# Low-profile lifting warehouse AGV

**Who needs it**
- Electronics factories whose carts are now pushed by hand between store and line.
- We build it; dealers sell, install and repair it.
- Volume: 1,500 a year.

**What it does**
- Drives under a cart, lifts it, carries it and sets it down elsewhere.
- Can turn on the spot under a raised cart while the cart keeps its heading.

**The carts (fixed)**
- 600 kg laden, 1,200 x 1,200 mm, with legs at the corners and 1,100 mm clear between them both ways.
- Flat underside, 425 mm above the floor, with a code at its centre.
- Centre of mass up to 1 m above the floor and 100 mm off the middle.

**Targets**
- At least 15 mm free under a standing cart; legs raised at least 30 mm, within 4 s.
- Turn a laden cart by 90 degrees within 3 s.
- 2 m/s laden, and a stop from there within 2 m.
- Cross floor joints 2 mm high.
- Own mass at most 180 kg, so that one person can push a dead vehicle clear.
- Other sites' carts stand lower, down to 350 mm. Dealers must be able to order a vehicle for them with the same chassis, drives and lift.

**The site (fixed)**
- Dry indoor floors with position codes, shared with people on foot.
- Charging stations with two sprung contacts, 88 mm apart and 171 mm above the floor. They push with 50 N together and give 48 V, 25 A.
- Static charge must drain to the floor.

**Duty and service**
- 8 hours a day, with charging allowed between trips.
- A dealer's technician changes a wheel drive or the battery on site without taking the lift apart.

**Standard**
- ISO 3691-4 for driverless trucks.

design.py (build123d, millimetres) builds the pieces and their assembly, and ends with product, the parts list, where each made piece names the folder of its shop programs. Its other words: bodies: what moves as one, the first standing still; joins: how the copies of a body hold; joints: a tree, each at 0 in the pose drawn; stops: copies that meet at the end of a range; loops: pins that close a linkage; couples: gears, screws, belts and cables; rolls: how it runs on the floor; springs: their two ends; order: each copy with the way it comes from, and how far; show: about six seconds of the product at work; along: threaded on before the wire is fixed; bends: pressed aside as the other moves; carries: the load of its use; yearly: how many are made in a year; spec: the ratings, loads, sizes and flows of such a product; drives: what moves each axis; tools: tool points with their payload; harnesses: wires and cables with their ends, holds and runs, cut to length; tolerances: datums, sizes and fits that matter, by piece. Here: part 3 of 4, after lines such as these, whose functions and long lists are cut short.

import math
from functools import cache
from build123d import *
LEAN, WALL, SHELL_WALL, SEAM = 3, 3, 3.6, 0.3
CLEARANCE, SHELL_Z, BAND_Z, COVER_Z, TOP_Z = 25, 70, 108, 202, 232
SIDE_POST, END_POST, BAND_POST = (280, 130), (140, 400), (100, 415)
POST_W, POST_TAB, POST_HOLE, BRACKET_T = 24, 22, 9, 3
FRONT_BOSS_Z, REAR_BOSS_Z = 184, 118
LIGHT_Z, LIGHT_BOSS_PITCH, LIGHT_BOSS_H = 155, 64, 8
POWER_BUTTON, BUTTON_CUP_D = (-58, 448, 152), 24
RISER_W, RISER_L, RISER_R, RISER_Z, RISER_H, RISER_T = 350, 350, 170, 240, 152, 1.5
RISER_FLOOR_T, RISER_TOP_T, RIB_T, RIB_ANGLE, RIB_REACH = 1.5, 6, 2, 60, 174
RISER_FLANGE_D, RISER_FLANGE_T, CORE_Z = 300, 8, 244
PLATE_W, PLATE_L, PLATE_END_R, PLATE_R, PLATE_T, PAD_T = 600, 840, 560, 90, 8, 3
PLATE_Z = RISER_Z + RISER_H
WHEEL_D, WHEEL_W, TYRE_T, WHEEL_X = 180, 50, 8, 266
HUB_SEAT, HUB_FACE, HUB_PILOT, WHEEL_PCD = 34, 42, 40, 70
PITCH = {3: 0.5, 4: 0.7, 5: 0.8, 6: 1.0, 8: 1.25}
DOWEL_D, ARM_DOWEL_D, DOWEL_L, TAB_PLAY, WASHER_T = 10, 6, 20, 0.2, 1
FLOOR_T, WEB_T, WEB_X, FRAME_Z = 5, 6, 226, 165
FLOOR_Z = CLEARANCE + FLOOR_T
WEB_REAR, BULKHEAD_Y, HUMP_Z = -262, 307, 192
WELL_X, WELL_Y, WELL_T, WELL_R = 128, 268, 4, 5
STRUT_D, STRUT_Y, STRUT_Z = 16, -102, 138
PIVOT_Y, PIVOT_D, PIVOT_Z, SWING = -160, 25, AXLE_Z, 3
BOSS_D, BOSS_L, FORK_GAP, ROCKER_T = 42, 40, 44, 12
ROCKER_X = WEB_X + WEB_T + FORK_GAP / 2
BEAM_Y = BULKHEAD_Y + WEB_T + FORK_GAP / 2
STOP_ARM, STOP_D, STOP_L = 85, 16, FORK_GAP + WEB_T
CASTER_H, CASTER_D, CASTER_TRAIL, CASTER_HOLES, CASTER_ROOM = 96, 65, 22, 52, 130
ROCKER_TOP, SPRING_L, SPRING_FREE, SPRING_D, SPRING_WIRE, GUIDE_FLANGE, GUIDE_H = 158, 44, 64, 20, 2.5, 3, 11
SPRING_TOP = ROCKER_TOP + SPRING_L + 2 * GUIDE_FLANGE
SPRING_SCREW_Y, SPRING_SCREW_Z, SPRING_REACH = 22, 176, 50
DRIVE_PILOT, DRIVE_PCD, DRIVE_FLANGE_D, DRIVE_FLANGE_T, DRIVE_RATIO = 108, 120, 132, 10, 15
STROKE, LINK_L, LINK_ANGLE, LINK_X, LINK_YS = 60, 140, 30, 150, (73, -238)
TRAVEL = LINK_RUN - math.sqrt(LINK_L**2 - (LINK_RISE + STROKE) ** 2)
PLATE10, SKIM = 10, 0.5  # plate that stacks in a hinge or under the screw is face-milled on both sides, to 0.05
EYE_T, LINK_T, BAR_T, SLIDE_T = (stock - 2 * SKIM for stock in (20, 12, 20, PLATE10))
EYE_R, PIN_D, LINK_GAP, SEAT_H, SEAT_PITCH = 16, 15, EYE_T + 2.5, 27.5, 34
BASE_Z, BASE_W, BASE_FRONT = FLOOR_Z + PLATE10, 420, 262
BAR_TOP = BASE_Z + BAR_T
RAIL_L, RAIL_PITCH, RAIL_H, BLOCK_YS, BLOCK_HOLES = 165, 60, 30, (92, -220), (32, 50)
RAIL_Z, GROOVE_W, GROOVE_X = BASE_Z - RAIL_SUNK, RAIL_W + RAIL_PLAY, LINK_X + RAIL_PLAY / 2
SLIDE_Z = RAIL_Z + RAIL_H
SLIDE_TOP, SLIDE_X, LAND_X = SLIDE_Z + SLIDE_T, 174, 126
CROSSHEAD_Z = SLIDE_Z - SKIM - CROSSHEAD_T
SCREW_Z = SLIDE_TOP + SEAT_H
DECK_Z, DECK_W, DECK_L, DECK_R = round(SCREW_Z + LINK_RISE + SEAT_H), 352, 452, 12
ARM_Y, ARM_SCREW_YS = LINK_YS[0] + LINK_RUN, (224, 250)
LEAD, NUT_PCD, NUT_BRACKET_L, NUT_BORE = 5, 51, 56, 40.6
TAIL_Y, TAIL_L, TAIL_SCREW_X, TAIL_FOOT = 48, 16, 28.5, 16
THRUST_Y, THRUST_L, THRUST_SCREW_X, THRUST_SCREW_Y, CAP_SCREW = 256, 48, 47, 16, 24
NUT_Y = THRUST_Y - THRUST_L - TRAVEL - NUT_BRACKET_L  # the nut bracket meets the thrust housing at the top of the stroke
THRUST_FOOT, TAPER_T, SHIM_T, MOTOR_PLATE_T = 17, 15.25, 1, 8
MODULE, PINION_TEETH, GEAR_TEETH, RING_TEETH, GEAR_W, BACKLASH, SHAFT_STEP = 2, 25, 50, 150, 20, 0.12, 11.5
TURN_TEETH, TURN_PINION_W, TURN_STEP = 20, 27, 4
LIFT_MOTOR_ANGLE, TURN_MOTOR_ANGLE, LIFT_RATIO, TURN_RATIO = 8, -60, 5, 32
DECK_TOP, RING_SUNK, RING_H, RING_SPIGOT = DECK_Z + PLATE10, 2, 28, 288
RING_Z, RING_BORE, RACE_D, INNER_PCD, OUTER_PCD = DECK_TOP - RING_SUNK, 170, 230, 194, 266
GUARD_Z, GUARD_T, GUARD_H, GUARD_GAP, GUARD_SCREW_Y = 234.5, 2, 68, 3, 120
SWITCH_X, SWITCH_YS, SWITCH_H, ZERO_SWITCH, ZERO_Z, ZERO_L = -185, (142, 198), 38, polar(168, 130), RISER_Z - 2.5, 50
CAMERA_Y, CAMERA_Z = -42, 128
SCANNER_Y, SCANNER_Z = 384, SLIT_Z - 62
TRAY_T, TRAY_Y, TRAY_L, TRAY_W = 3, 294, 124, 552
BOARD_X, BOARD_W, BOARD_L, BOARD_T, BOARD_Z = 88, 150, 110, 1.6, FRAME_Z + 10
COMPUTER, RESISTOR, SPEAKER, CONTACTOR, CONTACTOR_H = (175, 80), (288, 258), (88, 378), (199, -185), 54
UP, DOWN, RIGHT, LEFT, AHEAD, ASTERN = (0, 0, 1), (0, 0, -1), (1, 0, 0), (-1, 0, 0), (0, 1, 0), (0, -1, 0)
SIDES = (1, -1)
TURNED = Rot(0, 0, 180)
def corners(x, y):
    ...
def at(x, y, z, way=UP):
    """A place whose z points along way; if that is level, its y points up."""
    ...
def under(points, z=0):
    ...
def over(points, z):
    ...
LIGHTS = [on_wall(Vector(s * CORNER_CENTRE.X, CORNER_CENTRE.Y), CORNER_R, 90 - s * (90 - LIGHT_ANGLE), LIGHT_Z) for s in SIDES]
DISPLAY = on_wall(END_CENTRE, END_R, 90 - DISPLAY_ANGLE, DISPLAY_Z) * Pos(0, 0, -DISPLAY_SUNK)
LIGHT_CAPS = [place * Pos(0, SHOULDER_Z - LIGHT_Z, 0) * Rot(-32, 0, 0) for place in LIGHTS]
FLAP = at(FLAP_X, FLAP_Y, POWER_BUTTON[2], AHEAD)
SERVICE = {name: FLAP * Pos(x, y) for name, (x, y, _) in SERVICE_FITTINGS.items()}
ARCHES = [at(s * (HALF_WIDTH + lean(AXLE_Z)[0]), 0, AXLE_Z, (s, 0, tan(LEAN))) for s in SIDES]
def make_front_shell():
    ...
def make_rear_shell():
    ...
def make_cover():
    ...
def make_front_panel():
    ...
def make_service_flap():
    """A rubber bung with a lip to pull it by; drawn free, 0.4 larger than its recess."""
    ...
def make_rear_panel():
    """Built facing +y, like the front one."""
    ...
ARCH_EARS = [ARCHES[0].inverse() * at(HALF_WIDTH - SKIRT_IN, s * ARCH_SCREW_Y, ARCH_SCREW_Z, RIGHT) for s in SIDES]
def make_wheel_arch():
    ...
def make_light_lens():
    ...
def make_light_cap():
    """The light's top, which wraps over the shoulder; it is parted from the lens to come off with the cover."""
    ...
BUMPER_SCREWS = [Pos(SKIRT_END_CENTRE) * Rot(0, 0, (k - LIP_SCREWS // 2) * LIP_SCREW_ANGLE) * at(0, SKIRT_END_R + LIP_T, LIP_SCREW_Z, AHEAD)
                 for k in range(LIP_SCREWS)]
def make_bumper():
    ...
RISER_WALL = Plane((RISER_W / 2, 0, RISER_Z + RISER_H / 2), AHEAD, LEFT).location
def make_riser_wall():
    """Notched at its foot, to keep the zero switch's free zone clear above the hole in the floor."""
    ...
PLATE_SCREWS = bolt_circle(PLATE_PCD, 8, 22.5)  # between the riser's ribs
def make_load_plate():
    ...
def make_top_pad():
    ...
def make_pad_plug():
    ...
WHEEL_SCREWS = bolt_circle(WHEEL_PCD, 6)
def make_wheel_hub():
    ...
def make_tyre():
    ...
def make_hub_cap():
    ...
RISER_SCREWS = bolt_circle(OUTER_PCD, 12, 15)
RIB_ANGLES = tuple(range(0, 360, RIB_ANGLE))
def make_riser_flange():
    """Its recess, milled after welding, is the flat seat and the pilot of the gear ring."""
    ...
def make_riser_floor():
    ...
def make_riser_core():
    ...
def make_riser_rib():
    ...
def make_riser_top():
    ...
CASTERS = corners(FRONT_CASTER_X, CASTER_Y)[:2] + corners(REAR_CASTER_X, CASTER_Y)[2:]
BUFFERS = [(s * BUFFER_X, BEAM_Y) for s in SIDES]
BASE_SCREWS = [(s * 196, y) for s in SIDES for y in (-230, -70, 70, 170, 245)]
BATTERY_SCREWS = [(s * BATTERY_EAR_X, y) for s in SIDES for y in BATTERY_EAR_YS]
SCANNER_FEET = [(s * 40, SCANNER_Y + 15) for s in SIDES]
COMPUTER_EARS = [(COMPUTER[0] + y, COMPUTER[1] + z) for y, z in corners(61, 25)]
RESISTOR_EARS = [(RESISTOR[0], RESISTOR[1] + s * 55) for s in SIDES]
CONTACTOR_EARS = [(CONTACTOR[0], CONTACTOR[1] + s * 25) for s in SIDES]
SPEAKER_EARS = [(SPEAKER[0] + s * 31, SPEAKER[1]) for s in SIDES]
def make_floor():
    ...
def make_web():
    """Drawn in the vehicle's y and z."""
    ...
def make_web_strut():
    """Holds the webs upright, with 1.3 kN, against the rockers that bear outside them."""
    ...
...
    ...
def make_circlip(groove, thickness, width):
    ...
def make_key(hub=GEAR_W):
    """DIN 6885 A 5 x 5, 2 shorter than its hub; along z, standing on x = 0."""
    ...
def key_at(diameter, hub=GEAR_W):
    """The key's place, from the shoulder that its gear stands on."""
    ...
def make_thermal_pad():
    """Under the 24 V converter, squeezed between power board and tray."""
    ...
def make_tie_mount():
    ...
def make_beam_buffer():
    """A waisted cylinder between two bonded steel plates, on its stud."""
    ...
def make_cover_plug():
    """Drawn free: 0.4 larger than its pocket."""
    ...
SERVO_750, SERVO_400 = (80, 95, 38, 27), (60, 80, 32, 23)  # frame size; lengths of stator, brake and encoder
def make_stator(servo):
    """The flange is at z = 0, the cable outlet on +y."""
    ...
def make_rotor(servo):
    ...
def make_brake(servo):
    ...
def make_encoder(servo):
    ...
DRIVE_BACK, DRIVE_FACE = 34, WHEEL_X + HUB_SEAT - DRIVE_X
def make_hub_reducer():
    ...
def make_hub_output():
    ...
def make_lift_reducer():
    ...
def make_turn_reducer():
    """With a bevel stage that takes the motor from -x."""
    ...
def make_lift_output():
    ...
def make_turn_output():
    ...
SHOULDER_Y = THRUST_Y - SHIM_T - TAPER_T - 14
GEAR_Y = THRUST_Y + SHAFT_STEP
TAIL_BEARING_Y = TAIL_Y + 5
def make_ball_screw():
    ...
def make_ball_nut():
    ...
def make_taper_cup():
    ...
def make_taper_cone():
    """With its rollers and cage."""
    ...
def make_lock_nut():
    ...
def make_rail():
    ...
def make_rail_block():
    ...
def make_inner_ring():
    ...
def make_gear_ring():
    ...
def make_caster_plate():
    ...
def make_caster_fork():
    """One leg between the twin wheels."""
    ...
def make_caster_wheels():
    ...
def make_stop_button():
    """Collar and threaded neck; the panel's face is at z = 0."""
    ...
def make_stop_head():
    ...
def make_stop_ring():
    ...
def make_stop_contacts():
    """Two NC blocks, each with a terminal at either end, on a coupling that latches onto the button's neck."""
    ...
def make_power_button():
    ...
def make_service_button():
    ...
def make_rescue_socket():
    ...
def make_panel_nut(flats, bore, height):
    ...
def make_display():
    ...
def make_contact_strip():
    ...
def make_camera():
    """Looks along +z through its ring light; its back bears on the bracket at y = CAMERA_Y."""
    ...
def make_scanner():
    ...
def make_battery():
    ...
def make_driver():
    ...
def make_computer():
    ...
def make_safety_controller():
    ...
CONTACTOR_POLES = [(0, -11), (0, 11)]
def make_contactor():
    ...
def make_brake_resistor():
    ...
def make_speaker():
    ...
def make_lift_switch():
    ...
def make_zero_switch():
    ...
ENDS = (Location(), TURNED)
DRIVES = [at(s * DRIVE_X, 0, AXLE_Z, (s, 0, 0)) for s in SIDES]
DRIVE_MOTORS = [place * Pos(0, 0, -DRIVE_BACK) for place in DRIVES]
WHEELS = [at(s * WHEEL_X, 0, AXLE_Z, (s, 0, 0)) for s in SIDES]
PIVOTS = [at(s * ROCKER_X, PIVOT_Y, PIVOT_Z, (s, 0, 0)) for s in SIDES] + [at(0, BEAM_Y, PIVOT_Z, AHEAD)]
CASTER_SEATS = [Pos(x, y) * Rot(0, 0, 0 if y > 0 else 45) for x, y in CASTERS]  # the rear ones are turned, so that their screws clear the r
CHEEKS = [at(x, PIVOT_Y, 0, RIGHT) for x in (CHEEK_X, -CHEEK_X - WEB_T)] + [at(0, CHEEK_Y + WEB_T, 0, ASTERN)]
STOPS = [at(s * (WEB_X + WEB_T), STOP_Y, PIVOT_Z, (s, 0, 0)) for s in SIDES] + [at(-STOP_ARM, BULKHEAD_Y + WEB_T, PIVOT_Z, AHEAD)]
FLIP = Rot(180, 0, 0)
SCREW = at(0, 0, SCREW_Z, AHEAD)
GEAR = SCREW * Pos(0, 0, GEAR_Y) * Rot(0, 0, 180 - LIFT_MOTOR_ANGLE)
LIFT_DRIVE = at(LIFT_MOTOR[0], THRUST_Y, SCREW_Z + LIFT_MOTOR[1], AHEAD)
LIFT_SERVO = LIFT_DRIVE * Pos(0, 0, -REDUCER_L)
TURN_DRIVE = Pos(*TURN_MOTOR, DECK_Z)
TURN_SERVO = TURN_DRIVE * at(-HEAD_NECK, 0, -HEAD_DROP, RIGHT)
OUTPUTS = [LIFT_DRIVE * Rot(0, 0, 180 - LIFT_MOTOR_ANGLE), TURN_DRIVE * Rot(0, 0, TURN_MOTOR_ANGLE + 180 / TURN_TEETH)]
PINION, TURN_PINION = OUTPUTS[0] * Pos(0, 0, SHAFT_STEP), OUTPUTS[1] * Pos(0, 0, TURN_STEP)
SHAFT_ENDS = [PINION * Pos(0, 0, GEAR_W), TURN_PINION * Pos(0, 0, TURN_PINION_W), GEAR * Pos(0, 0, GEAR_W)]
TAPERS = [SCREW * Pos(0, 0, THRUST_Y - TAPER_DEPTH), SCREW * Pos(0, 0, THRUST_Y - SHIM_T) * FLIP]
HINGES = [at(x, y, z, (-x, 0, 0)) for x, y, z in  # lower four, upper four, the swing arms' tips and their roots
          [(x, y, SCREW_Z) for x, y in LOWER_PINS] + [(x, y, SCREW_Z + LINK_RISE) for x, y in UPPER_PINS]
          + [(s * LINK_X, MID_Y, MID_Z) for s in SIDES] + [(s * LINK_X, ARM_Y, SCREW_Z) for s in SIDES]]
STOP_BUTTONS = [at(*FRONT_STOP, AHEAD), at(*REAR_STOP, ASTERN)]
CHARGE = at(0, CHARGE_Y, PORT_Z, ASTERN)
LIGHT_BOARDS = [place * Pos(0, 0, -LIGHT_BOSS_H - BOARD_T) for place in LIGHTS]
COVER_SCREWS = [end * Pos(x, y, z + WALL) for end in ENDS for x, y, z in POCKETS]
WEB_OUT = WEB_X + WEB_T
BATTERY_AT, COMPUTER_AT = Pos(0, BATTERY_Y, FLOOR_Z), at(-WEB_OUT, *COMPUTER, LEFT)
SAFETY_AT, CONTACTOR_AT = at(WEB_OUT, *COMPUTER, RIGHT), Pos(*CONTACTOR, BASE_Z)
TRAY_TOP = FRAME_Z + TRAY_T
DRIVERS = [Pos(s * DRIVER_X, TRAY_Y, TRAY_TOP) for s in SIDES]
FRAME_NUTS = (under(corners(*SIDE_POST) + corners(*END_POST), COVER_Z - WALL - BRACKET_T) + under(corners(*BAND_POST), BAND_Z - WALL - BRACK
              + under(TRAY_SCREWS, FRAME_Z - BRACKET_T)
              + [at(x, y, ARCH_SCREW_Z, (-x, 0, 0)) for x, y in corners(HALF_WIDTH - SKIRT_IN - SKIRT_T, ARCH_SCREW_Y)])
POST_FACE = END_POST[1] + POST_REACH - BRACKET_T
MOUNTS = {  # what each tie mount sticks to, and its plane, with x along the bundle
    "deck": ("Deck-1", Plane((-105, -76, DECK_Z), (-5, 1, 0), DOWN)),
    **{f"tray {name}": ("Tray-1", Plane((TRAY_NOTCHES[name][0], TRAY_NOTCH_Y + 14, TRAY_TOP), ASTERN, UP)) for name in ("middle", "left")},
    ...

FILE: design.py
if __name__ == "__main__":
    (web, cheek, tall_post, band_post, tray_lug, rocker, caster_pad, pivot_boss, pivot_pin, stop_sleeve, spring_guide, spring, spring_bracket) = (
        make_web(), make_cheek(), make_tall_post(), make_band_post(), make_tray_lug(), make_rocker(), make_caster_pad(), make_pivot_boss(),
        make_pivot_pin(), make_stop_sleeve(), make_spring_guide(), make_preload_spring(), make_spring_bracket())
    caster_well, caster_plate, caster_fork, caster_wheels = make_caster_well(), make_caster_plate(), make_caster_fork(), make_caster_wheels()
    hub_reducer, hub_output, hub, tyre, hub_cap = make_hub_reducer(), make_hub_output(), make_wheel_hub(), make_tyre(), make_hub_cap()
    stator, rotor, brake, encoder = make_stator(SERVO_750), make_rotor(SERVO_750), make_brake(SERVO_750), make_encoder(SERVO_750)
    rail, rail_block, hinge_seat, link_plate, swing_arm = make_rail(), make_rail_block(), make_hinge_seat(), make_link_plate(), make_swing_arm()
    arm_bracket, link_pin, key, dowel, arm_dowel = make_arm_bracket(), make_link_pin(), make_key(), make_dowel(DOWEL_D), make_dowel(ARM_DOWEL_D)
    cover, light_cap, service_button, service_nut = make_cover(), make_light_cap(), make_service_button(), make_panel_nut(14, 12, 2.5)
    frame_nut, tray_nut, stop_nut, stop_ring = make_clinch_nut(5), make_clinch_nut(4), make_stop_nut(), make_stop_ring()
    washer, pole_spacer, beam_buffer = ring(10, 5.3, WASHER_T), ring(10, 5.3, POLE_L), make_beam_buffer()
    pivot_bush, link_bush = make_bush(PIVOT_D, 1.5, 16.5, 35), make_bush(PIN_D, 1, 9, 23)
    pivot_clip, link_clip = make_circlip(23.9, 1.2, 3), make_circlip(14.3, 1, 2.2)
    taper_cup, taper_cone, end_washer, standoff = make_taper_cup(), make_taper_cone(), ring(22, 5.3, 1.5), ring(4.2, 3, 10)
    arch, lens, light_board, bumper, contact_strip = make_wheel_arch(), make_light_lens(), make_light_board(), make_bumper(), make_contact_strip()
    riser_wall, riser_rib, pad_plug, cover_plug = make_riser_wall(), make_riser_rib(), make_pad_plug(), make_cover_plug()
    stop_button, stop_head, stop_contacts, camera, driver = make_stop_button(), make_stop_head(), make_stop_contacts(), make_camera(), make_driver()
    lift_switch, switch_nut, charge_contact, tie_mount = make_lift_switch(), make_panel_nut(13, 8, 4), make_charge_contact(), make_tie_mount()

    assembly = Compound(children=[
        Pos(0, 0, CLEARANCE) * make_floor(),  # Floor-1
        at(WEB_X, 0, 0, RIGHT) * web,  # Right web-1
        at(-WEB_OUT, 0, 0, RIGHT) * web,  # Left web-1
        at(0, BULKHEAD_Y + WEB_T, 0, ASTERN) * make_bulkhead(),  # Bulkhead-1
        at(0, STRUT_Y, STRUT_Z, RIGHT) * make_web_strut(),  # Web strut-1
        *[at(s * WEB_OUT, STRUT_Y, STRUT_Z, (s, 0, 0)) * make_cap_screw(6, 20) for s in SIDES],  # Strut screw
        *[place * cheek for place in CHEEKS],  # Cheek
        *[Plane((s * WEB_X, WELL_Y - WELL_T, (FLOOR_Z + FRAME_Z) / 2), (-s, 0, 0), AHEAD).location * caster_well for s in SIDES],  # Caster well
        SKIRT * make_front_skirt(),  # Front skirt-1
        TURNED * SKIRT * make_rear_skirt(),  # Rear skirt-1
        *[post_at(x, y, COVER_Z - WALL, 0 if x > 0 else 180) * tall_post for x, y in corners(*SIDE_POST)],  # Tall post
        *[post_at(x, y, COVER_Z - WALL, math.copysign(90, y)) * tall_post for x, y in corners(*END_POST)],  # Tall post
        *[post_at(x, y, BAND_Z - WALL, math.copysign(90, y)) * band_post for x, y in corners(*BAND_POST)],  # Band post
        *[post_at(x, y, FRAME_Z, 180 if x > 0 else 0) * tray_lug for x, y in TRAY_SCREWS],  # Tray lug
        *[place * frame_nut for place in FRAME_NUTS],  # Frame nut

        *[at(s * ROCKER_X - ROCKER_T / 2, 0, 0, RIGHT) * rocker for s in SIDES],  # Rocker
        at(0, BEAM_Y + ROCKER_T / 2, 0, ASTERN) * make_cross_beam(),  # Cross beam-1
        *[place * Pos(0, 0, CASTER_H) * caster_pad for place in CASTER_SEATS],  # Caster pad
        *[place * Pos(0, 0, -BOSS_L / 2) * pivot_boss for place in PIVOTS],  # Pivot boss
        *[place * side * Pos(0, 0, BOSS_L / 2) * pivot_bush for place in PIVOTS for side in (Location(), FLIP)],  # Pivot bush
        *[place * FLIP * Pos(0, 0, -PIVOT_GRIP / 2) * pivot_pin for place in PIVOTS],  # Pivot pin
        *[place * FLIP * Pos(0, 0, PIVOT_GRIP / 2 + PIVOT_PLAY + 0.05) * pivot_clip for place in PIVOTS],  # Pivot circlip
        *[place * stop_sleeve for place in STOPS],  # Stop sleeve
        *[place * Pos(0, 0, -WEB_T) * FLIP * make_cap_screw(8, 70) for place in STOPS],  # Stop screw
        *[place * Pos(0, 0, STOP_L) * stop_nut for place in STOPS],  # Stop nut
        *[place * beam_buffer for place in over(BUFFERS, FLOOR_Z)],  # Beam buffer
        *[place * caster_plate for place in CASTER_SEATS],  # Caster plate
        *[Pos(x, y, 0) * caster_fork for x, y in CASTERS],  # Caster fork
        *[at(x, y - CASTER_TRAIL, CASTER_D / 2, RIGHT) * caster_wheels for x, y in CASTERS],  # Caster wheels
        *[place * Pos(x, y, PAD_TOP) * make_cap_screw(8, 18) for place in CASTER_SEATS for x, y in CASTER_SCREWS],  # Caster screw
        *[end * Pos(ROCKER_X + SPRING_REACH, 0, SPRING_TOP) * TURNED * spring_bracket for end in ENDS],  # Spring bracket
        *[at(s * (WEB_OUT + SPRING_BRACKET_T), u * SPRING_SCREW_Y, SPRING_SCREW_Z, (s, 0, 0)) * make_cap_screw(6, 12) for s in SIDES for u in SIDES],  # Spring bracket screw
        *[at(s * ROCKER_X, 0, z, way) * spring_guide for z, way in ((ROCKER_TOP, UP), (SPRING_TOP, DOWN)) for s in SIDES],  # Spring guide
        *[at(s * ROCKER_X, 0, z, way) * Pos(0, 0, GUIDE_H) * make_cap_screw(5, 16) for z, way in ((ROCKER_TOP, UP), (SPRING_TOP, DOWN)) for s in SIDES],  # Guide screw
        *[Pos(s * ROCKER_X, 0, ROCKER_TOP + GUIDE_FLANGE) * spring for s in SIDES],  # Preload spring

        *[place * hub_reducer for place in DRIVES],  # Drive reducer
        *[place * hub_output for place in DRIVES],  # Drive output
        *[place * stator for place in DRIVE_MOTORS],  # Drive stator
        *[place * rotor for place in DRIVE_MOTORS],  # Drive rotor
        *[place * brake for place in DRIVE_MOTORS],  # Drive brake
        *[place * encoder for place in DRIVE_MOTORS],  # Drive encoder
        *[place * Pos(x, y, DRIVE_FLANGE_T) * make_cap_screw(6, 20) for place in DRIVES for x, y in DRIVE_SCREWS],  # Drive screw
        *[place * hub for place in WHEELS],  # Wheel hub
        *[place * tyre for place in WHEELS],  # Tyre
        *[place * Pos(x, y, HUB_FACE) * make_cap_screw(8, 18) for place in WHEELS for x, y in WHEEL_SCREWS],  # Wheel screw
        *[place * Pos(0, 0, WHEEL_W) * hub_cap for place in WHEELS],  # Hub cap

        Pos(0, 0, FLOOR_Z) * make_lift_base(),  # Lift base-1
        *[place * washer for place in over(BASE_SCREWS, BASE_Z)],  # Base washer
        *[place * make_cap_screw(5, 16) for place in over(BASE_SCREWS, BASE_Z + WASHER_T)],  # Base screw
        Pos(0, 0, BASE_Z) * make_thrust_bar(),  # Thrust bar-1
        *[place * rail for place in over(RAILS, RAIL_Z)],  # Rail
        *[place * make_cap_screw(5, 16) for place in over(RAIL_SCREWS, RAIL_Z + 9)],  # Rail screw
        *[place * rail_block for place in over(BLOCKS, RAIL_Z)],  # Rail block
        Pos(0, 0, SLIDE_Z) * make_slide_plate(),  # Slide plate-1
        Pos(0, 0, CROSSHEAD_Z) * make_crosshead(),  # Crosshead-1
        *[place * make_cap_screw(5, 14) for place in over(BLOCK_SCREWS, SLIDE_TOP)],  # Block screw
        *[at(x - EYE_T / 2, y, SLIDE_TOP, RIGHT) * hinge_seat for x, y in LOWER_PINS],  # Hinge seat
        *[at(x - EYE_T / 2, y, DECK_Z, RIGHT) * TURNED * hinge_seat for x, y in UPPER_PINS],  # Hinge seat
        *[place * make_countersunk_screw(8, 20) for place in under(LOWER_SEAT_SCREWS, SLIDE_Z) + over(UPPER_SEAT_SCREWS, DECK_TOP)],  # Seat screw
        *[at(x + u, y, SCREW_Z, RIGHT) * Rot(0, 0, LINK_ANGLE) * link_plate for x, y in LOWER_PINS for u in TWINS],  # Link plate
        *[at(s * LINK_X - EYE_T / 2, ARM_Y, SCREW_Z, RIGHT) * Rot(0, 0, 180 - LINK_ANGLE) * swing_arm for s in SIDES],  # Swing arm
        *[at(s * LINK_X + u, ARM_Y, SCREW_Z, RIGHT) * arm_bracket for s in SIDES for u in TWINS],  # Arm bracket
        *[place * make_countersunk_screw(6, 40) for place in under(ARM_SCREWS, FLOOR_Z)],  # Arm screw
        *[place * arm_dowel for place in over(ARM_DOWELS, BAR_TOP - DOWEL_L / 2)],  # Arm dowel
        *[place * side * Pos(0, 0, EYE_T / 2) * link_bush for place in HINGES for side in (Location(), FLIP)],  # Link bush
        *[place * Pos(0, 0, -LINK_GRIP / 2) * link_pin for place in HINGES],  # Link pin
        *[place * Pos(0, 0, LINK_GRIP / 2 + LINK_PLAY + 0.05) * link_clip for place in HINGES],  # Circlip

        SCREW * Pos(0, 0, TAIL_BEARING_Y - 1) * link_clip,  # Circlip-13

        SCREW * Rot(0, 0, 180 - LIFT_MOTOR_ANGLE) * make_ball_screw(),  # Ball screw-1
        SCREW * Pos(0, 0, NUT_Y) * make_ball_nut(),  # Ball nut-1
        at(0, NUT_Y + NUT_BRACKET_L, SCREW_Z, ASTERN) * make_nut_bracket(),  # Nut bracket-1
        *[at(x, NUT_Y - 10, SCREW_Z + z, ASTERN) * make_cap_screw(6, 20) for x, z in NUT_SCREWS],  # Nut screw
        *[place * make_countersunk_screw(8, 50) for place in under(NUT_BRACKET_SCREWS, CROSSHEAD_Z)],  # Nut bracket screw
        *[place * dowel for place in over(NUT_DOWELS, SLIDE_Z - SKIM) + over(THRUST_DOWELS, BAR_TOP - DOWEL_L / 2)],  # Dowel
        SCREW * Pos(0, 0, THRUST_Y - THRUST_L) * make_thrust_housing(),  # Thrust housing-1
        *[place * make_cap_screw(8, 45) for place in over(THRUST_SCREWS, BAR_TOP + THRUST_FOOT)],  # Housing screw
        *[place * taper_cup for place in TAPERS],  # Taper cup
        *[place * taper_cone for place in TAPERS],  # Taper cone
        SCREW * Pos(0, 0, THRUST_Y - SHIM_T) * ring(46.8, 37, SHIM_T),  # Bearing shim-1
        SCREW * Pos(0, 0, SHOULDER_Y + 28) * make_lock_nut(),  # Lock nut-1
        at(0, TAIL_Y + TAIL_L, SCREW_Z, ASTERN) * make_tail_housing(),  # Tail housing-1
        *[place * make_cap_screw(6, 25) for place in over(TAIL_SCREWS, BASE_Z + TAIL_FOOT)],  # Tail screw
        SCREW * Pos(0, 0, TAIL_BEARING_Y) * ring(32, 20.5, 9),  # Tail bearing outer-1
        SCREW * Pos(0, 0, TAIL_BEARING_Y) * ring(20.4, 15, 9),  # Tail bearing inner-1
        SCREW * Pos(0, 0, THRUST_Y) * make_motor_plate(),  # Motor plate-1
        *[SCREW * Pos(x, y, THRUST_Y + MOTOR_PLATE_T) * make_countersunk_screw(6, 20) for x, y in corners(CAP_SCREW, CAP_SCREW)],  # Motor plate screw
        LIFT_DRIVE * make_lift_reducer(),  # Lift reducer-1
        OUTPUTS[0] * make_lift_output(),  # Lift output-1
        LIFT_SERVO * make_stator(SERVO_400),  # Lift stator-1
        LIFT_SERVO * make_rotor(SERVO_400),  # Lift rotor-1
        LIFT_SERVO * make_brake(SERVO_400),  # Lift brake-1
        LIFT_SERVO * make_encoder(SERVO_400),  # Lift encoder-1
        *[LIFT_DRIVE * Pos(x, y, MOTOR_PLATE_T) * make_countersunk_screw(5, 16) for x, y in REDUCER_SCREWS],  # Reducer screw
        PINION * make_pinion(),  # Pinion-1
        TURN_PINION * make_turn_pinion(),  # Turn pinion-1
        GEAR * make_screw_gear(),  # Screw gear-1
        *[place * key_at(bore) * key for place, bore in ((PINION, PINION_BORE), (GEAR, GEAR_BORE))],  # Key
        TURN_PINION * key_at(TURN_BORE, TURN_PINION_W) * make_key(TURN_PINION_W),  # Turn key-1
        *[place * end_washer for place in SHAFT_ENDS],  # End washer
        *[place * Pos(0, 0, 1.5) * make_button_screw(5, 12) for place in SHAFT_ENDS],  # End screw

        Pos(0, 0, DECK_Z) * make_deck(),  # Deck-1
        Pos(0, 0, GUARD_Z) * make_gear_guard(),  # Gear guard-1
        *[place * make_countersunk_screw(3, 8) for place in GUARD_SCREWS],  # Guard screw
        TURN_DRIVE * make_turn_reducer(),  # Turn reducer-1
        OUTPUTS[1] * make_turn_output(),  # Turn output-1
        TURN_SERVO * make_stator(SERVO_400),  # Turn stator-1
        TURN_SERVO * make_rotor(SERVO_400),  # Turn rotor-1
        TURN_SERVO * make_brake(SERVO_400),  # Turn brake-1
        TURN_SERVO * make_encoder(SERVO_400),  # Turn encoder-1
        *[TURN_DRIVE * Pos(x, y, PLATE10) * make_countersunk_screw(5, 16) for x, y in REDUCER_SCREWS],  # Reducer screw
        Pos(0, 0, RING_Z) * make_inner_ring(),  # Inner ring-1
        Pos(0, 0, RING_Z) * make_gear_ring(),  # Gear ring-1
        *[place * make_cap_screw(8, 25) for place in over(RING_SCREWS, RING_Z + RING_H - 12)],  # Ring screw

        at(0, 0, CORE_Z, DOWN) * make_riser_flange(),  # Riser flange-1
        Pos(0, 0, RISER_Z) * make_riser_floor(),  # Riser floor-1
        Pos(0, 0, CORE_Z) * make_riser_core(),  # Riser core-1
        *[Rot(0, 0, angle) * at(0, RIB_T / 2, CORE_Z, ASTERN) * riser_rib for angle in RIB_ANGLES],  # Riser rib
        Pos(0, 0, PLATE_Z - RISER_TOP_T) * make_riser_top(),  # Riser top-1
        *[end * RISER_WALL * riser_wall for end in ENDS],  # Riser wall
        *[place * make_cap_screw(8, 18) for place in over(RISER_SCREWS, CORE_Z)],  # Riser screw
        Pos(0, 0, PLATE_Z) * make_load_plate(),  # Load plate-1
        *[place * make_countersunk_screw(6, 14) for place in over(PLATE_SCREWS, PLATE_Z + PLATE_T)],  # Plate screw
        Pos(0, 0, PLATE_Z + PLATE_T) * make_top_pad(),  # Top pad-1
        *[place * pad_plug for place in over(PLATE_SCREWS, PLATE_Z + PLATE_T)],  # Pad plug

        ENDS[0] * make_front_shell(),  # Front shell-1
        TURNED * make_rear_shell(),  # Rear shell-1
        *[place * make_button_screw(5, 10) for place in over(corners(*BAND_POST), BAND_Z)],  # Shell screw
        ENDS[0] * make_front_panel(),  # Front panel-1
        TURNED * make_rear_panel(),  # Rear panel-1
        *[end * at(s * END_POST[0], POST_FACE, z, ASTERN) * make_tapping_screw(3.5, 13)
          for end, z in zip(ENDS, (FRONT_BOSS_Z, REAR_BOSS_Z)) for s in SIDES],  # Panel screw
        ENDS[0] * cover,  # Front cover-1
        TURNED * cover,  # Rear cover-1
        *[place * make_button_screw(5, 12) for place in COVER_SCREWS],  # Cover screw
        *[Pos(place.position.X, place.position.Y, TOP_Z) * cover_plug for place in COVER_SCREWS],  # Cover plug
        *[place * arch for place in ARCHES],  # Wheel arch
        *[place * ear * Pos(0, 0, 2.5) * make_button_screw(5, 10) for place in ARCHES for ear in ARCH_EARS],  # Arch screw
        *[end * bumper for end in ENDS],  # Bumper
        *[end * place * make_button_screw(3, 8) for end in ENDS for place in BUMPER_SCREWS],  # Bumper screw
        *[end * contact_strip for end in ENDS],  # Contact strip
        *[place * lens for place in LIGHTS],  # Light lens
        *[place * light_cap for place in LIGHT_CAPS],  # Light cap
        *[place * light_board for place in LIGHT_BOARDS],  # Light board
        *[place * at(0, s * LIGHT_BOSS_PITCH / 2, 0, DOWN) * make_tapping_screw(2.9, 8) for place in LIGHT_BOARDS for s in SIDES],  # Light screw
        *[place * stop_button for place in STOP_BUTTONS],  # Stop button
        *[place * stop_head for place in STOP_BUTTONS],  # Stop head
        *[place * Pos(0, 0, 2 - WALL) * stop_ring for place in STOP_BUTTONS],  # Stop ring
        *[place * Rot(0, 0, 90) * stop_contacts for place in STOP_BUTTONS],  # Stop contacts
        at(*POWER_BUTTON, AHEAD) * make_power_button(),  # Power button-1
        at(*POWER_BUTTON, ASTERN) * Pos(0, 0, WALL) * make_panel_nut(18, 16, 3),  # Button nut-1
        SERVICE["reset"] * service_button,  # Reset button-1
        SERVICE["release"] * service_button,  # Release button-1
        *[SERVICE[name] * FLIP * Pos(0, 0, WALL) * service_nut for name in ("reset", "release")],  # Service nut
        SERVICE["rescue"] * make_rescue_socket(),  # Rescue socket-1
        SERVICE["rescue"] * FLIP * Pos(0, 0, WALL) * make_panel_nut(10, 8, 2),  # Socket nut-1
        ENDS[0] * make_service_flap(),  # Service flap-1
        TURNED * DISPLAY * make_display(),  # Display-1

        upright_at(CAMERA_COURSE, CAMERA_Y, BASE_Z, 90) * make_camera_bracket(),  # Camera bracket-1
        *[Pos(0, 0, CAMERA_Z) * Rot(0, angle, 0) * camera for angle in (0, 180)],  # Camera
        *[at(x, CAMERA_Y - BRACKET_T, CAMERA_Z + z, ASTERN) * make_cap_screw(4, 10) for x, z in CAMERA_SCREWS],  # Sensor screw
        upright_at(SCANNER_COURSE, SCANNER_Y - BRACKET_T, FLOOR_Z, -90) * make_scanner_bracket(),  # Scanner bracket-1
        Pos(0, SCANNER_Y, SCANNER_Z) * make_scanner(),  # Scanner-1
        *[at(x, SCANNER_Y - BRACKET_T, z, ASTERN) * make_cap_screw(4, 10) for x, z in SCANNER_SCREWS],  # Sensor screw
        CHANNEL * make_charge_bracket(),  # Charge bracket-1
        *[place * make_cap_screw(5, 8) for place in over(SCANNER_FEET, FLOOR_Z + BRACKET_T)],  # Bracket screw
        *[place * make_cap_screw(5, 12) for place in over(CAMERA_FEET, BASE_Z + BRACKET_T)],  # Camera foot screw
        CHARGE * make_charge_block(),  # Charge block-1
        *[CHARGE * place * charge_contact for place in over(POLES, CONTACT_SEAT)],  # Charge contact
        *[CHARGE * place * make_cap_screw(5, 12) for place in under(CONTACT_SCREWS)],  # Contact screw
        *[CHARGE * place * pole_spacer for place in over(POLES, LUG_Z)],  # Pole spacer
        *[CHARGE * place * make_cap_screw(5, 16) for place in under(POLES, LUG_Z)],  # Pole screw
        *[CHARGE * place * make_cap_screw(5, 16) for place in under(CHARGE_SCREWS, -BRACKET_T)],  # Charge block screw
        BATTERY_AT * make_battery(),  # Battery-1
        *[place * make_cap_screw(5, 10) for place in over(BATTERY_SCREWS, FLOOR_Z + 5)],  # Battery screw
        *[Pos(SWITCH_X, y, BASE_Z) * lift_switch for y in SWITCH_YS],  # Lift switch
        *[place * make_cap_screw(4, 10) for place in over(SWITCH_SCREWS, BASE_Z + 3)],  # Switch screw
        Pos(*ZERO_SWITCH, ZERO_Z) * make_zero_switch(),  # Zero switch-1
        *[Pos(*ZERO_SWITCH, z) * switch_nut for z in (DECK_TOP, DECK_Z - 4)],  # Switch nut
        COMPUTER_AT * make_computer(),  # Computer-1
        SAFETY_AT * make_safety_controller(),  # Safety controller-1
        CONTACTOR_AT * make_contactor(),  # Contactor-1
        *[place * make_cap_screw(4, 10) for place in over(CONTACTOR_EARS, BASE_Z + 3)],  # Contactor screw
        *[CONTACTOR_AT * place * make_cap_screw(5, 8) for place in over(CONTACTOR_POLES, CONTACTOR_H)],  # Terminal screw
        Pos(*RESISTOR, FLOOR_Z) * make_brake_resistor(),  # Brake resistor-1
        *[place * make_cap_screw(4, 8) for place in over(RESISTOR_EARS, FLOOR_Z + 3)],  # Resistor screw
        Pos(*SPEAKER, FLOOR_Z) * make_speaker(),  # Speaker-1
        *[place * make_cap_screw(4, 8) for place in over(SPEAKER_EARS, FLOOR_Z + 3)],  # Speaker screw
        *[at(s * (WEB_OUT + 3), y, z, (s, 0, 0)) * make_cap_screw(4, 8) for s in SIDES for y, z in COMPUTER_EARS],  # Web screw
        Pos(0, 0, FRAME_Z) * make_tray(),  # Tray-1
        *[place * make_button_screw(5, 10) for place in over(TRAY_SCREWS, TRAY_TOP)],  # Tray screw
        *[place * standoff for place in over(STANDOFFS, FRAME_Z)],  # Standoff
        *[place * tray_nut for place in under(DRIVER_SCREWS, FRAME_Z)],  # Tray nut
        Pos(BOARD_X, TRAY_Y, TRAY_TOP) * Pos(*CONVERTER) * make_thermal_pad(),  # Thermal pad-1
        Pos(BOARD_X, TRAY_Y, BOARD_Z) * make_power_board(),  # Power board-1
        Pos(-BOARD_X, TRAY_Y, BOARD_Z) * make_control_board(),  # Control board-1
        *[place * make_cap_screw(3, 8) for place in over(STANDOFFS, BOARD_Z + BOARD_T)],  # Board screw
        *[place * driver for place in DRIVERS],  # Servo driver
        *[place * make_cap_screw(4, 8) for place in over(DRIVER_SCREWS, TRAY_TOP + 3)],  # Driver screw
        *[plane.location * tie_mount for _, plane in MOUNTS.values()],  # Tie mount
    ])


# ---------------------------------------------------------------- Pieces

S235, S355, ALUMINIUM, TURNING_STEEL = "mild steel S235", "structural steel S355", "aluminium 6061-T6", "free-cutting steel 11SMnPb30"
BLACK_PAINT, BLACK, ORANGE, ZINC = "#1b1c1d paint", "#1d1e20 plastic", "#e8690f plastic", "zinc steel"


def made(material, finish, *names, folder=None):
    return {name: {"folder": folder or name.lower().replace(" ", "_"), "material": material, "finish": finish} for name in names}


def standard(code, *names):
    return {name: {"bought": code} for name in names}


def unit(name, material, finish, grams, *threads):
    return {"bought": name, "material": material, "finish": finish, "grams": grams, "threads": [t for some in threads for t in some]}


def female(size, places, depth, pitch=None):
    return [{"male": False, "d": size, "pitch": pitch or PITCH[size], "from": p.position, "to": (p * Pos(0, 0, -depth)).position} for p in places]


def male(size, pitch, z0, z1):
    return [{"male": True, "d": size, "pitch": pitch, "from": [0, 0, z0], "to": [0, 0, z1]}]


def centre_thread(shoulder, hub):
    return female(5, [at(0, 0, shoulder + hub - 0.5)], 12.5)


def gearmotor(role, name, grams, case_threads, output_threads):
    looks = {"stator": "#2a2c2f paint", "rotor": "bright steel", "brake": "#55585c paint", "encoder": "#9c1f1a plastic",
             "reducer": "#8e9297 paint", "output": "bright steel"}
    threads = {"reducer": case_threads, "output": output_threads}
    return {f"{role} {part}": unit(name, "steel", look, g, threads.get(part, [])) for (part, look), g in zip(looks.items(), grams)}


CASTER = "twin-wheel AGV swivel castor 65 x 50, antistatic polyurethane under 10 Mohm, 96 high, 250 kg"  # drains the frame's charge to the floor
BALL_SCREW = "ball screw and nut 25 x 5, thread 162 long, ends machined, 16.9 kN"
TAPER_BEARING = "tapered roller bearing 30204"
SLEWING_RING = "sealed four-point slewing bearing 170 x 304 x 28, 150 outer teeth of module 2, with centring spigots"
STOP_BUTTON = "emergency stop button 22 mm, 40 mm head, twist release, 2 NC"

PIECES = {
    **made(S355, BLACK_PAINT, "Floor", "Bulkhead", "Cheek", "Rocker", "Cross beam", "Caster pad", "Pivot boss", "Deck"),
    **made(S355, BLACK_PAINT, "Right web", "Left web", folder="web"),
    **made(S235, BLACK_PAINT, "Caster well", "Front skirt", "Rear skirt", "Tall post", "Band post", "Tray lug", "Charge bracket",
           "Riser flange", "Riser floor", "Riser core", "Riser rib", "Riser top", "Riser wall"),
    **made(S355, ZINC, "Thrust bar", "Slide plate", "Crosshead", "Hinge seat", "Link plate", "Swing arm", "Arm bracket", "Motor plate"),
    **made(S235, ZINC, "Spring bracket", "Camera bracket", "Scanner bracket"),
    **made(TURNING_STEEL, ZINC, "Stop sleeve", "Spring guide"),
    **made("steel C45", "ground steel", "Pivot pin", "Link pin"),
    **made("alloy steel 42CrMo4", "blackened steel", "Pinion", "Turn pinion", "Screw gear"),
    **made("spring steel", "blackened steel", "Preload spring"),
    **made(ALUMINIUM, "aluminium", "Lift base", "Nut bracket", "Thrust housing", "Tail housing", "Web strut"),
    **made(ALUMINIUM, BLACK_PAINT, "Wheel hub", "Load plate"),
    **made("aluminium 5052-H32", "aluminium", "Tray"),
    **made("aluminium 5052-H32", BLACK_PAINT, "Gear guard"),
    **made("ABS", ORANGE, "Front shell", "Rear shell", "Hub cap"),
    **made("ABS", BLACK, "Front cover", "Rear cover", folder="cover"),
    **made("ABS", BLACK, "Wheel arch"),
    **made("ABS", "#0b0b0c plastic", "Front panel", "Rear panel"),
    **made("PC", "#12b35a plastic", "Light lens", "Light cap"),
    **made("TPU", "#242424 plastic", "Tyre"),
    **made("rubber EPDM", "black rubber", "Bumper", "Service flap"),
    **made("rubber NBR", "#33342f rubber", "Top pad", "Pad plug"),
    **made("acetal (POM)", BLACK, "Charge block"),
    **made("copper", "nickel", "Charge contact"),
    **made("FR4", "green plastic", "Power board", "Control board", "Light board"),

    **gearmotor("Drive", "wheel gearmotor: 48 V 750 W servo, encoder, 24 V brake, 15:1 planetary hub reducer with taper bearings and lip seal",
                (1700, 650, 650, 150, 1500, 900), [], female(8, over(WHEEL_SCREWS, DRIVE_FACE), 11)),
    **gearmotor("Lift", "gearmotor: 48 V 400 W servo, encoder, 24 V brake, 5:1 planetary reducer",
                (900, 350, 400, 100, 650, 350), female(5, over(REDUCER_SCREWS, 0), 10), centre_thread(SHAFT_STEP, GEAR_W)),
    **gearmotor("Turn", "gearmotor: 48 V 400 W servo, encoder, 24 V brake, 32:1 right-angle planetary reducer, shaft 16",
                (900, 350, 400, 100, 1350, 450), female(5, over(REDUCER_SCREWS, 0), 10), centre_thread(TURN_STEP, TURN_PINION_W)),
    "Caster plate": unit(CASTER, "steel", ZINC, 330, female(8, over(CASTER_SCREWS, CASTER_H), 8)),
    "Caster fork": unit(CASTER, "steel", ZINC, 340),
    "Caster wheels": unit(CASTER, "polyurethane", "#2c2c2c plastic", 280),
    "Beam buffer": unit("bonded buffer 30 x 20, 90 Shore A, 1.5 kN/mm, with steel end plates and a stud M6 x 5", "polyurethane rubber", "#b5762a rubber", 36,
                        male(6, PITCH[6], -FLOOR_T, 0)),
    "Ball screw": unit(BALL_SCREW, "bearing steel", "bright steel", 740, male(25, LEAD, TAIL_BEARING_Y + 12, SHOULDER_Y),
                       male(20, 1, SHOULDER_Y + 27, GEAR_Y), centre_thread(GEAR_Y, GEAR_W)),
    "Ball nut": unit(BALL_SCREW, "bearing steel", "grey steel", 368, female(25, [at(0, 0, 41)], 51, LEAD)),
    "Taper cup": unit(TAPER_BEARING, "bearing steel 100Cr6", "ground steel", 40),
    "Taper cone": unit(TAPER_BEARING, "bearing steel 100Cr6", "ground steel", 80),
    "Lock nut": unit("self-locking slotted bearing nut M20 x 1", "steel", "blackened steel", 21, female(20, [at(0, 0, 7.7)], 7.7, 1)),
    **standard("BEARING 6002", "Tail bearing outer", "Tail bearing inner"),
    "Rail": unit("profile rail 20, 165 long", "bearing steel", "ground steel", 365),
    "Rail block": unit("interchangeable long ball carriage for profile rail 20, 21.2 kN", "bearing steel", "ground steel", 390,
                       female(5, over(corners(BLOCK_HOLES[0] / 2, BLOCK_HOLES[1] / 2), RAIL_H), 6)),
    "Inner ring": unit(SLEWING_RING, "bearing steel", "grey steel", 3300),
    "Gear ring": unit(SLEWING_RING, "bearing steel", "grey steel", 4800, female(8, over(RISER_SCREWS, RING_H), 16)),
    "Pivot bush": unit("flanged composite bush 25 x 28 x 16.5, flange 35", "steel with sintered bronze and PTFE lining", "bronze", 20),
    "Link bush": unit("flanged composite bush 15 x 17 x 9, flange 23", "steel with sintered bronze and PTFE lining", "bronze", 5),
    "Pivot circlip": unit("shaft circlip DIN 471 25 x 1.2, groove 23.9 x 1.3", "spring steel", "blackened spring steel", 1.9) | {"flexible": True},
    "Circlip": unit("shaft circlip DIN 471 15 x 1, groove 14.3 x 1.1", "spring steel", "blackened spring steel", 0.7) | {"flexible": True},
    "Key": unit("feather key 5 x 5 x 18, DIN 6885 form A", "steel C45", "bright steel", 3),
    "Turn key": unit("feather key 5 x 5 x 25, DIN 6885 form A", "steel C45", "bright steel", 5),
    "Bearing shim": unit("shim ring 37 x 47, DIN 988, picked from 0.5 to 1.2 for 0 to 0.05 of preload", "steel", "bright steel", 5),
    "End washer": unit("large washer 5.3 x 22 x 1.5", "steel", ZINC, 4),
    "Pole spacer": unit("tinned brass spacer 5.3 x 10 x 10", "brass", "nickel", 5),
    "Thermal pad": unit("self-adhesive soft thermal pad 25 x 25 x 8, 3 W/mK", "silicone", "#7d8794 rubber", 15),
    "Tie mount": unit("self-adhesive cable tie mount 19 x 19", "pa6", BLACK, 1),
    "Cover plug": unit("tapered rubber hole plug 16", "rubber", "#1d1e20 rubber", 1),

    "Battery": unit("lithium iron phosphate battery 48 V 25 Ah, 15 cells, 45 A (125 A for 3 s), with protection board, remote switch input, thermistor, "
                    "50 A fuse, fused logic outlet and switched charging port", "steel", "#2b4f86 paint", 12000),
    "Servo driver": unit("two-axis servo driver 48 V, 2 x 20 A (60 A peak), 24 V logic, CAN, quick-stop input, two-channel safe torque off, "
                         "buffered encoder outputs, brake outputs fed from an inlet of their own, diode-coupled release inputs, 65 A chopper",
                         "aluminium", "#3a3d42 paint", 420),
    "Safety controller": unit("two-channel safety controller 24 V 3 W, PL d, with speed, direction and ramp monitor (SS1) for two encoders, inputs for stop loops, "
                              "scanner, 8k2 edges, reset, feedback and watchdog, timed outputs and CAN", "PC", "#e0b010 plastic", 220),
    "Contactor": unit("sealed DC contactor 100 A, breaks 120 V DC, 24 V 5 W suppressed coil, mirror contact", "PBT", BLACK, 190,
                      female(5, over(CONTACTOR_POLES, CONTACTOR_H), 9)),
    "Computer": unit("navigation computer 24 V 15 W with wireless radio, aerial, CAN and two Ethernet ports with power", "aluminium", "#61666c paint", 380),
    "Brake resistor": unit("aluminium-clad braking resistor 0.9 ohm 150 W, 3 kJ a pulse", "aluminium", "#c9a13b paint", 220),
    "Speaker": unit("boxed speaker 8 ohm 2 W", "ABS", BLACK, 45),
    "Camera": unit("code-reading camera with ring light and dust window, Ethernet powered, 5 W", "aluminium", "#d8620f paint", 190,
                   female(4, [at(x, CAMERA_Y, z, ASTERN) for x, z in CAMERA_SCREWS[:2]], 9)),
    "Scanner": unit("safety laser scanner 24 V 4 W, PL d, reach 3 m, four fields chosen by two antivalent input pairs, a pair of safe outputs "
                    "and a warning output", "aluminium", BLACK, 250, female(4, [at(x, 0, z - SCANNER_Z, ASTERN) for x, z in SCANNER_SCREWS], 9)),
    "Display": unit("4.3 inch serial display 5 V 1 W with bonding gasket", "glass", "#8fa9d6 plastic", 85),
    "Stop button": unit(STOP_BUTTON, "pa6", "#d9a514 plastic", 14, male(22, 1.5, -13, -0.5)),
    "Stop head": unit(STOP_BUTTON, "pa6", "#c8401e plastic", 14),
    "Stop ring": unit(STOP_BUTTON, "pa6", "grey plastic", 4, female(22, [at(0, 0, -2)], 6, 1.5)),
    "Stop contacts": unit(STOP_BUTTON, "pa6", "grey plastic", 28),
    "Power button": unit("panel push button 16 mm, latching, flush, 3 A, lit 24 V", "stainless steel", "#7f9cff plastic", 14, male(16, 1, -15, -0.5)),
    "Button nut": unit("panel nut M16 x 1", "brass", "nickel", 2, female(16, [at(0, 0, 3)], 3, 1)),
    "Reset button": unit("panel push button 12 mm, momentary, 24 V 2 A", "stainless steel", "#2a56c0 plastic", 7, male(12, 0.75, -12, -0.5)),
    "Release button": unit("panel push button 12 mm, latching, 24 V 2 A", "stainless steel", "#d9a514 plastic", 7, male(12, 0.75, -12, -0.5)),
    "Service nut": unit("panel nut M12 x 0.75", "brass", "nickel", 1, female(12, [at(0, 0, 2.5)], 2.5, 0.75)),
    **standard("JACK 5.5x2.1", "Rescue socket"),
    "Socket nut": unit("panel nut M8 x 1", "brass", "nickel", 0.6, female(8, [at(0, 0, 2)], 2, 1)),
    "Contact strip": unit("self-adhesive ribbon switch 14 x 3, 24 V, with 8k2 end resistor", "PVC", "#d9b514 plastic", 45),
    "Lift switch": unit("inductive block sensor 24 V PNP, 4 mm", "PBT", "#e0b010 plastic", 20),
    "Zero switch": unit("inductive sensor M8 x 1, 24 V PNP, 4 mm, with M8 connector", "brass", "nickel", 15, male(8, 1, -ZERO_L, 0)),
    "Switch nut": unit("sensor nut M8 x 1", "brass", "nickel", 3, female(8, [at(0, 0, 4)], 4, 1)),

    **standard("ISO2338 10x20", "Dowel"),
    **standard("ISO2338 6x20", "Arm dowel"),
    **standard("STANDOFF M3x10", "Standoff"),
    **standard("ISO7089 M5", "Base washer"),
    **standard("CLINCH M4", "Tray nut"),
    **standard("CLINCH M5", "Frame nut"),
    **standard("ISO7040 M8", "Stop nut"),
    **standard("ISO4762 M3x8", "Board screw"),
    **standard("ISO4762 M4x8", "Web screw", "Driver screw", "Speaker screw", "Resistor screw"),
    **standard("ISO4762 M4x10", "Sensor screw", "Switch screw", "Contactor screw"),
    **standard("ISO4762 M5x8", "Bracket screw", "Terminal screw"),
    **standard("ISO4762 M5x10", "Battery screw"),
    **standard("ISO4762 M5x12", "Contact screw", "Camera foot screw"),
    **standard("ISO4762 M5x14", "Block screw"),
    **standard("ISO4762 M5x16", "Base screw", "Guide screw", "Charge block screw", "Pole screw", "Rail screw"),
    **standard("ISO4762 M6x12", "Spring bracket screw"),
    **standard("ISO4762 M6x20", "Drive screw", "Nut screw", "Strut screw"),
    **standard("ISO4762 M6x25", "Tail screw"),
    **standard("ISO4762 M8x18", "Caster screw", "Riser screw", "Wheel screw"),
    **standard("ISO4762 M8x25", "Ring screw"),
    **standard("ISO4762 M8x45", "Housing screw"),
    **standard("ISO4762 M8x70", "Stop screw"),
    **standard("ISO7380 M5x10", "Shell screw", "Tray screw"),
    **standard("ISO7380 M5x12", "Cover screw", "End screw"),
    "Arch screw": {"bought": "ISO7380 M5x10", "finish": "blackened steel"},
    "Bumper screw": {"bought": "ISO7380 M3x8", "finish": "blackened steel"},
    **standard("ISO10642 M3x8", "Guard screw"),
    **standard("ISO10642 M5x16", "Reducer screw"),
    **standard("ISO10642 M6x14", "Plate screw"),
    **standard("ISO10642 M6x20", "Motor plate screw"),
    **standard("ISO10642 M6x40", "Arm screw"),
    **standard("ISO10642 M8x20", "Seat screw"),
    **standard("ISO10642 M8x50", "Nut bracket screw"),
    **standard("TAPPING 2.9x8", "Light screw"),
    **standard("TAPPING 3.5x13", "Panel screw"),
}


# ---------------------------------------------------------------- Bodies, joins and joints


def some(name, first, last=None):
    """Copies first to last; with one number, the first so many."""
    return [f"{name}-{k}" for k in (range(first, last + 1) if last else range(1, first + 1))]


def share(name, k, count):
    """The kth lot of so many copies."""
    return some(name, (k - 1) * count + 1, k * count)


def each(k, *names):
    return [f"{name}-{k}" for name in names]


def mounts(*starts):
    """The tie mounts whose names start so."""
    return [f"Tie mount-{k}" for k, name in enumerate(MOUNTS, 1) if name.startswith(starts)]


def motor_case(role, k=1):
    return each(k, f"{role} reducer", f"{role} stator", f"{role} brake", f"{role} encoder")


def caster_mount(k):
    return each(k, "Caster pad", "Caster plate") + share("Caster screw", k, 4)


HANDS = {1: "right", 2: "left"}
CORNER_NAMES = {1: "front right", 2: "front left", 3: "rear right", 4: "rear left"}
LINK_PINS = {1: (1, 5, 9), 2: (2, 6, 10), 3: (3, 7), 4: (4, 8)}
SKIRTS = ["Front skirt-1", "Rear skirt-1"]
RISER = each(1, "Riser flange", "Riser floor", "Riser core", "Riser top") + some("Riser rib", 6) + some("Riser wall", 2)

BODIES = {
    "frame": ["Floor-1"],
    **{f"{hand} rocker": each(k, "Rocker", "Pivot boss", "Spring guide", "Guide screw") + share("Pivot bush", k, 2) + caster_mount(k + 2)
       + motor_case("Drive", k) + share("Drive screw", k, 8) for k, hand in HANDS.items()},
    **{f"{hand} wheel": each(k, "Drive output", "Wheel hub", "Tyre", "Hub cap") + share("Wheel screw", k, 6) for k, hand in HANDS.items()},
    **{f"{hand} rotor": each(k, "Drive rotor") for k, hand in HANDS.items()},
    "cross beam": ["Cross beam-1", "Pivot boss-3"] + share("Pivot bush", 3, 2) + caster_mount(1) + caster_mount(2),
    **{f"{name} swivel": each(k, "Caster fork") for k, name in CORNER_NAMES.items()},
    **{f"{name} caster": each(k, "Caster wheels") for k, name in CORNER_NAMES.items()},
    "slide": each(1, "Slide plate", "Crosshead", "Nut bracket", "Ball nut") + some("Rail block", 4) + some("Block screw", 16) + some("Hinge seat", 4)
    + some("Seat screw", 8) + some("Link bush", 8) + some("Nut screw", 6) + some("Nut bracket screw", 4) + some("Dowel", 2),
    **{f"{name} link": share("Link plate", k, 2) + [copy for n in LINK_PINS[k] for copy in each(n, "Link pin", "Circlip")]
       for k, name in CORNER_NAMES.items()},
    **{f"{hand} swing arm": each(k, "Swing arm") + share("Link bush", 8 + k, 2) + share("Link bush", 10 + k, 2) for k, hand in HANDS.items()},
    "ball screw": each(1, "Ball screw", "Lock nut", "Tail bearing inner", "Screw gear") + some("Taper cone", 2)
    + each(3, "End washer", "End screw") + ["Key-2", "Circlip-13"],
    "lift pinion": each(1, "Lift output", "Pinion", "Key", "End washer", "End screw"),
    "lift rotor": ["Lift rotor-1"],
    "deck": each(1, "Deck", "Gear guard", "Inner ring", "Zero switch") + motor_case("Turn") + some("Hinge seat", 5, 8) + some("Seat screw", 9, 16)
    + some("Link bush", 9, 16) + some("Reducer screw", 5, 8) + some("Ring screw", 12) + some("Switch nut", 2) + some("Guard screw", 4) + mounts("deck"),
    "turn pinion": each(1, "Turn output", "Turn pinion", "Turn key") + each(2, "End washer", "End screw"),
    "turn rotor": ["Turn rotor-1"],
    "turntable": each(1, "Gear ring", "Load plate", "Top pad") + RISER + some("Riser screw", 12) + some("Plate screw", 8)
    + some("Pad plug", 8),
    "service flap": ["Service flap-1"],
}


def joined(how, base, copies):
    return [[copy, base, how] for copy in copies]


WEBS = ["Right web-1", "Left web-1"]
POSTS = some("Tall post", 8) + some("Band post", 4) + some("Tray lug", 2)

NUTTED = {**{copy: [f"Frame nut-{k}"] for k, copy in enumerate(POSTS, 1)}, SKIRTS[0]: some("Frame nut", 15, 16), SKIRTS[1]: some("Frame nut", 17, 18)}
JOINS = [
    # Machine screws in tapped metal and in clinch nuts go in with medium thread locker.
    # MAG fillet welds; the thin riser walls and floor are stitched by TIG
    *joined("weld", "Floor-1", WEBS + SKIRTS + each(1, "Bulkhead", "Charge bracket") + some("Cheek", 3) + some("Tall post", 8) + some("Band post", 4)),
    *[join for k in HANDS for join in joined("weld", f"Caster well-{k}", ["Floor-1", "Bulkhead-1", WEBS[k - 1], f"Tray lug-{k}"])],
    *[[f"Pivot circlip-{k}", f"Pivot pin-{k}", "snap"] for k in (1, 2, 3)],
    *[[f"Circlip-{k}", shaft, "snap"] for k, shaft in enumerate(some("Link pin", 12) + ["Ball screw-1"], 1)],
    *joined("weld", "Cross beam-1", ["Pivot boss-3"] + some("Caster pad", 2)),
    *joined("weld", "Riser flange-1", each(1, "Riser core", "Riser floor") + some("Riser rib", 6)),
    *joined("weld", "Riser floor-1", some("Riser rib", 6) + some("Riser wall", 2)),
    *joined("weld", "Riser top-1", ["Riser core-1"] + some("Riser rib", 6) + some("Riser wall", 2)),
    *joined("weld", "Riser core-1", some("Riser rib", 6)),
    ["Crosshead-1", "Slide plate-1", "weld"],
    *[join for copy, nuts in NUTTED.items() for join in joined("press", copy, nuts)],
    *[join for k in (1, 2, 3) for join in joined("press", f"Pivot boss-{k}", share("Pivot bush", k, 2))],
    *[join for k in range(1, 9) for join in joined("press", f"Hinge seat-{k}", share("Link bush", k, 2))],
    *[join for k in HANDS for join in (
        *joined("weld", f"Rocker-{k}", [f"Pivot boss-{k}", f"Caster pad-{k + 2}"]),
        *joined("press", f"Swing arm-{k}", share("Link bush", 8 + k, 2) + share("Link bush", 10 + k, 2)),
        *joined("glue", SKIRTS[k - 1], each(k, "Bumper", "Contact strip")),
        [f"Tyre-{k}", f"Wheel hub-{k}", "overmould"],
        [f"Hub cap-{k}", f"Wheel hub-{k}", "glue"])],  # foam tape
    *[[f"Pivot pin-{k}", f"Cheek-{k}", "press"] for k in (1, 2, 3)],
    *[[f"Link pin-{n}", f"Link plate-{2 * k - k % 2}", "press"] for k, pins in LINK_PINS.items() for n in pins],
    ["Link pin-11", "Arm bracket-1", "press"], ["Link pin-12", "Arm bracket-4", "press"],
    *joined("press", "Nut bracket-1", some("Dowel", 2)),
    *joined("press", "Thrust bar-1", some("Dowel", 3, 4) + some("Arm dowel", 4)),
    *joined("press", "Tray-1", some("Standoff", 10) + some("Tray nut", 8)),
    *joined("glue", "Load plate-1", ["Top pad-1"] + some("Pad plug", 8)),  # the plugs are self-adhesive and peel off the screws
    *joined("glue", "Front panel-1", some("Light lens", 2)),
    *joined("glue", "Front cover-1", some("Light cap", 2)),
    ["Display-1", "Rear panel-1", "glue"],  # by its own gasket
    ["Thermal pad-1", "Tray-1", "glue"],
    *[[f"Tie mount-{k}", host, "glue"] for k, (host, _) in enumerate(MOUNTS.values(), 1)],
    *joined("press", "Front cover-1", some("Cover plug", 4)),
    *joined("press", "Rear cover-1", some("Cover plug", 5, 8)),
]


def hinge(body, on, point, axis, span=None):
    return {"name": body, "type": "hinge", "on": on, "moves": body, "at": point, "axis": axis, **({"range": span, "holds_by": "load"} if span else {})}


JOINTS = [
    *[joint for k, hand in HANDS.items() for joint in (
        hinge(f"{hand} rocker", "frame", PIVOTS[k - 1].position, RIGHT, [-SWING, SWING]),
        hinge(f"{hand} wheel", f"{hand} rocker", WHEELS[k - 1].position, LEFT),
        hinge(f"{hand} rotor", f"{hand} rocker", DRIVE_MOTORS[k - 1].position, LEFT))],
    hinge("cross beam", "frame", PIVOTS[2].position, AHEAD, [-SWING, SWING]),
    *[joint for (x, y), name, carrier in zip(CASTERS, CORNER_NAMES.values(), ("cross beam", "cross beam", "right rocker", "left rocker")) for joint in (
        hinge(f"{name} swivel", carrier, (x, y, CASTER_H - 16), UP),
        hinge(f"{name} caster", f"{name} swivel", (x, y - CASTER_TRAIL, CASTER_D / 2), LEFT))],
    # the deck has no guide of its own: the links and swing arms raise it in a straight line
    {"name": "lift", "type": "slide", "on": "frame", "moves": "deck", "at": (0, 0, DECK_Z), "axis": UP, "range": [0, STROKE]},
    {"name": "slide", "type": "slide", "on": "frame", "moves": "slide", "at": (0, NUT_Y, SCREW_Z), "axis": AHEAD, "range": [0, TRAVEL]},
    *[hinge(f"{name} link", "slide", HINGES[k - 1].position, RIGHT) for k, name in CORNER_NAMES.items()],
    *[hinge(f"{hand} swing arm", "frame", HINGES[9 + k].position, LEFT) for k, hand in HANDS.items()],
    hinge("ball screw", "frame", TAPERS[0].position, AHEAD),
    hinge("lift pinion", "frame", LIFT_DRIVE.position, AHEAD),
    hinge("lift rotor", "frame", LIFT_SERVO.position, AHEAD),
    hinge("turntable", "deck", (0, 0, RING_Z + RING_H / 2), UP),
    hinge("turn pinion", "deck", TURN_DRIVE.position, UP),
    hinge("turn rotor", "deck", TURN_SERVO.position, RIGHT),
    {"name": "service flap", "type": "slide", "on": "frame", "moves": "service flap", "at": FLAP.position, "axis": AHEAD, "range": [0, 30], "loose": True},
]

LOOPS = [
    *[{"between": [f"{name} link", "deck"], "at": HINGES[3 + k].position, "axis": RIGHT} for k, name in CORNER_NAMES.items()],
    *[{"between": [f"{hand} swing arm", f"front {hand} link"], "at": HINGES[7 + k].position, "axis": RIGHT} for k, hand in HANDS.items()],
]

COUPLES = [
    *[{"follows": f"{hand} rotor", "drive": f"{hand} wheel", "ratio": DRIVE_RATIO, "between": each(k, "Drive rotor", "Drive output"), "unit": True}
      for k, hand in HANDS.items()],
    {"follows": "ball screw", "drive": "slide", "ratio": -360 / LEAD, "between": ["Ball screw-1", "Ball nut-1"], "unit": True},
    {"follows": "lift pinion", "drive": "ball screw", "ratio": -GEAR_TEETH / PINION_TEETH, "between": ["Pinion-1", "Screw gear-1"]},
    {"follows": "lift rotor", "drive": "lift pinion", "ratio": LIFT_RATIO, "between": ["Lift rotor-1", "Lift output-1"], "unit": True},
    {"follows": "turn pinion", "drive": "turntable", "ratio": -RING_TEETH / TURN_TEETH, "between": ["Turn pinion-1", "Gear ring-1"]},
    {"follows": "turn rotor", "drive": "turn pinion", "ratio": TURN_RATIO, "between": ["Turn rotor-1", "Turn output-1"], "unit": True},
]

END_STOPS = [
    *[{"joint": joint, "at": s * SWING, "between": [copy, f"Stop sleeve-{k}"]} for s in SIDES
      for k, (joint, copy) in enumerate((("right rocker", "Rocker-1"), ("left rocker", "Rocker-2"), ("cross beam", "Cross beam-1")), 1)],
    {"joint": "lift", "at": 0, "between": ["Deck-1", "Arm bracket-2"]},
    {"joint": "slide", "at": TRAVEL, "between": ["Nut bracket-1", "Thrust housing-1"]},
]
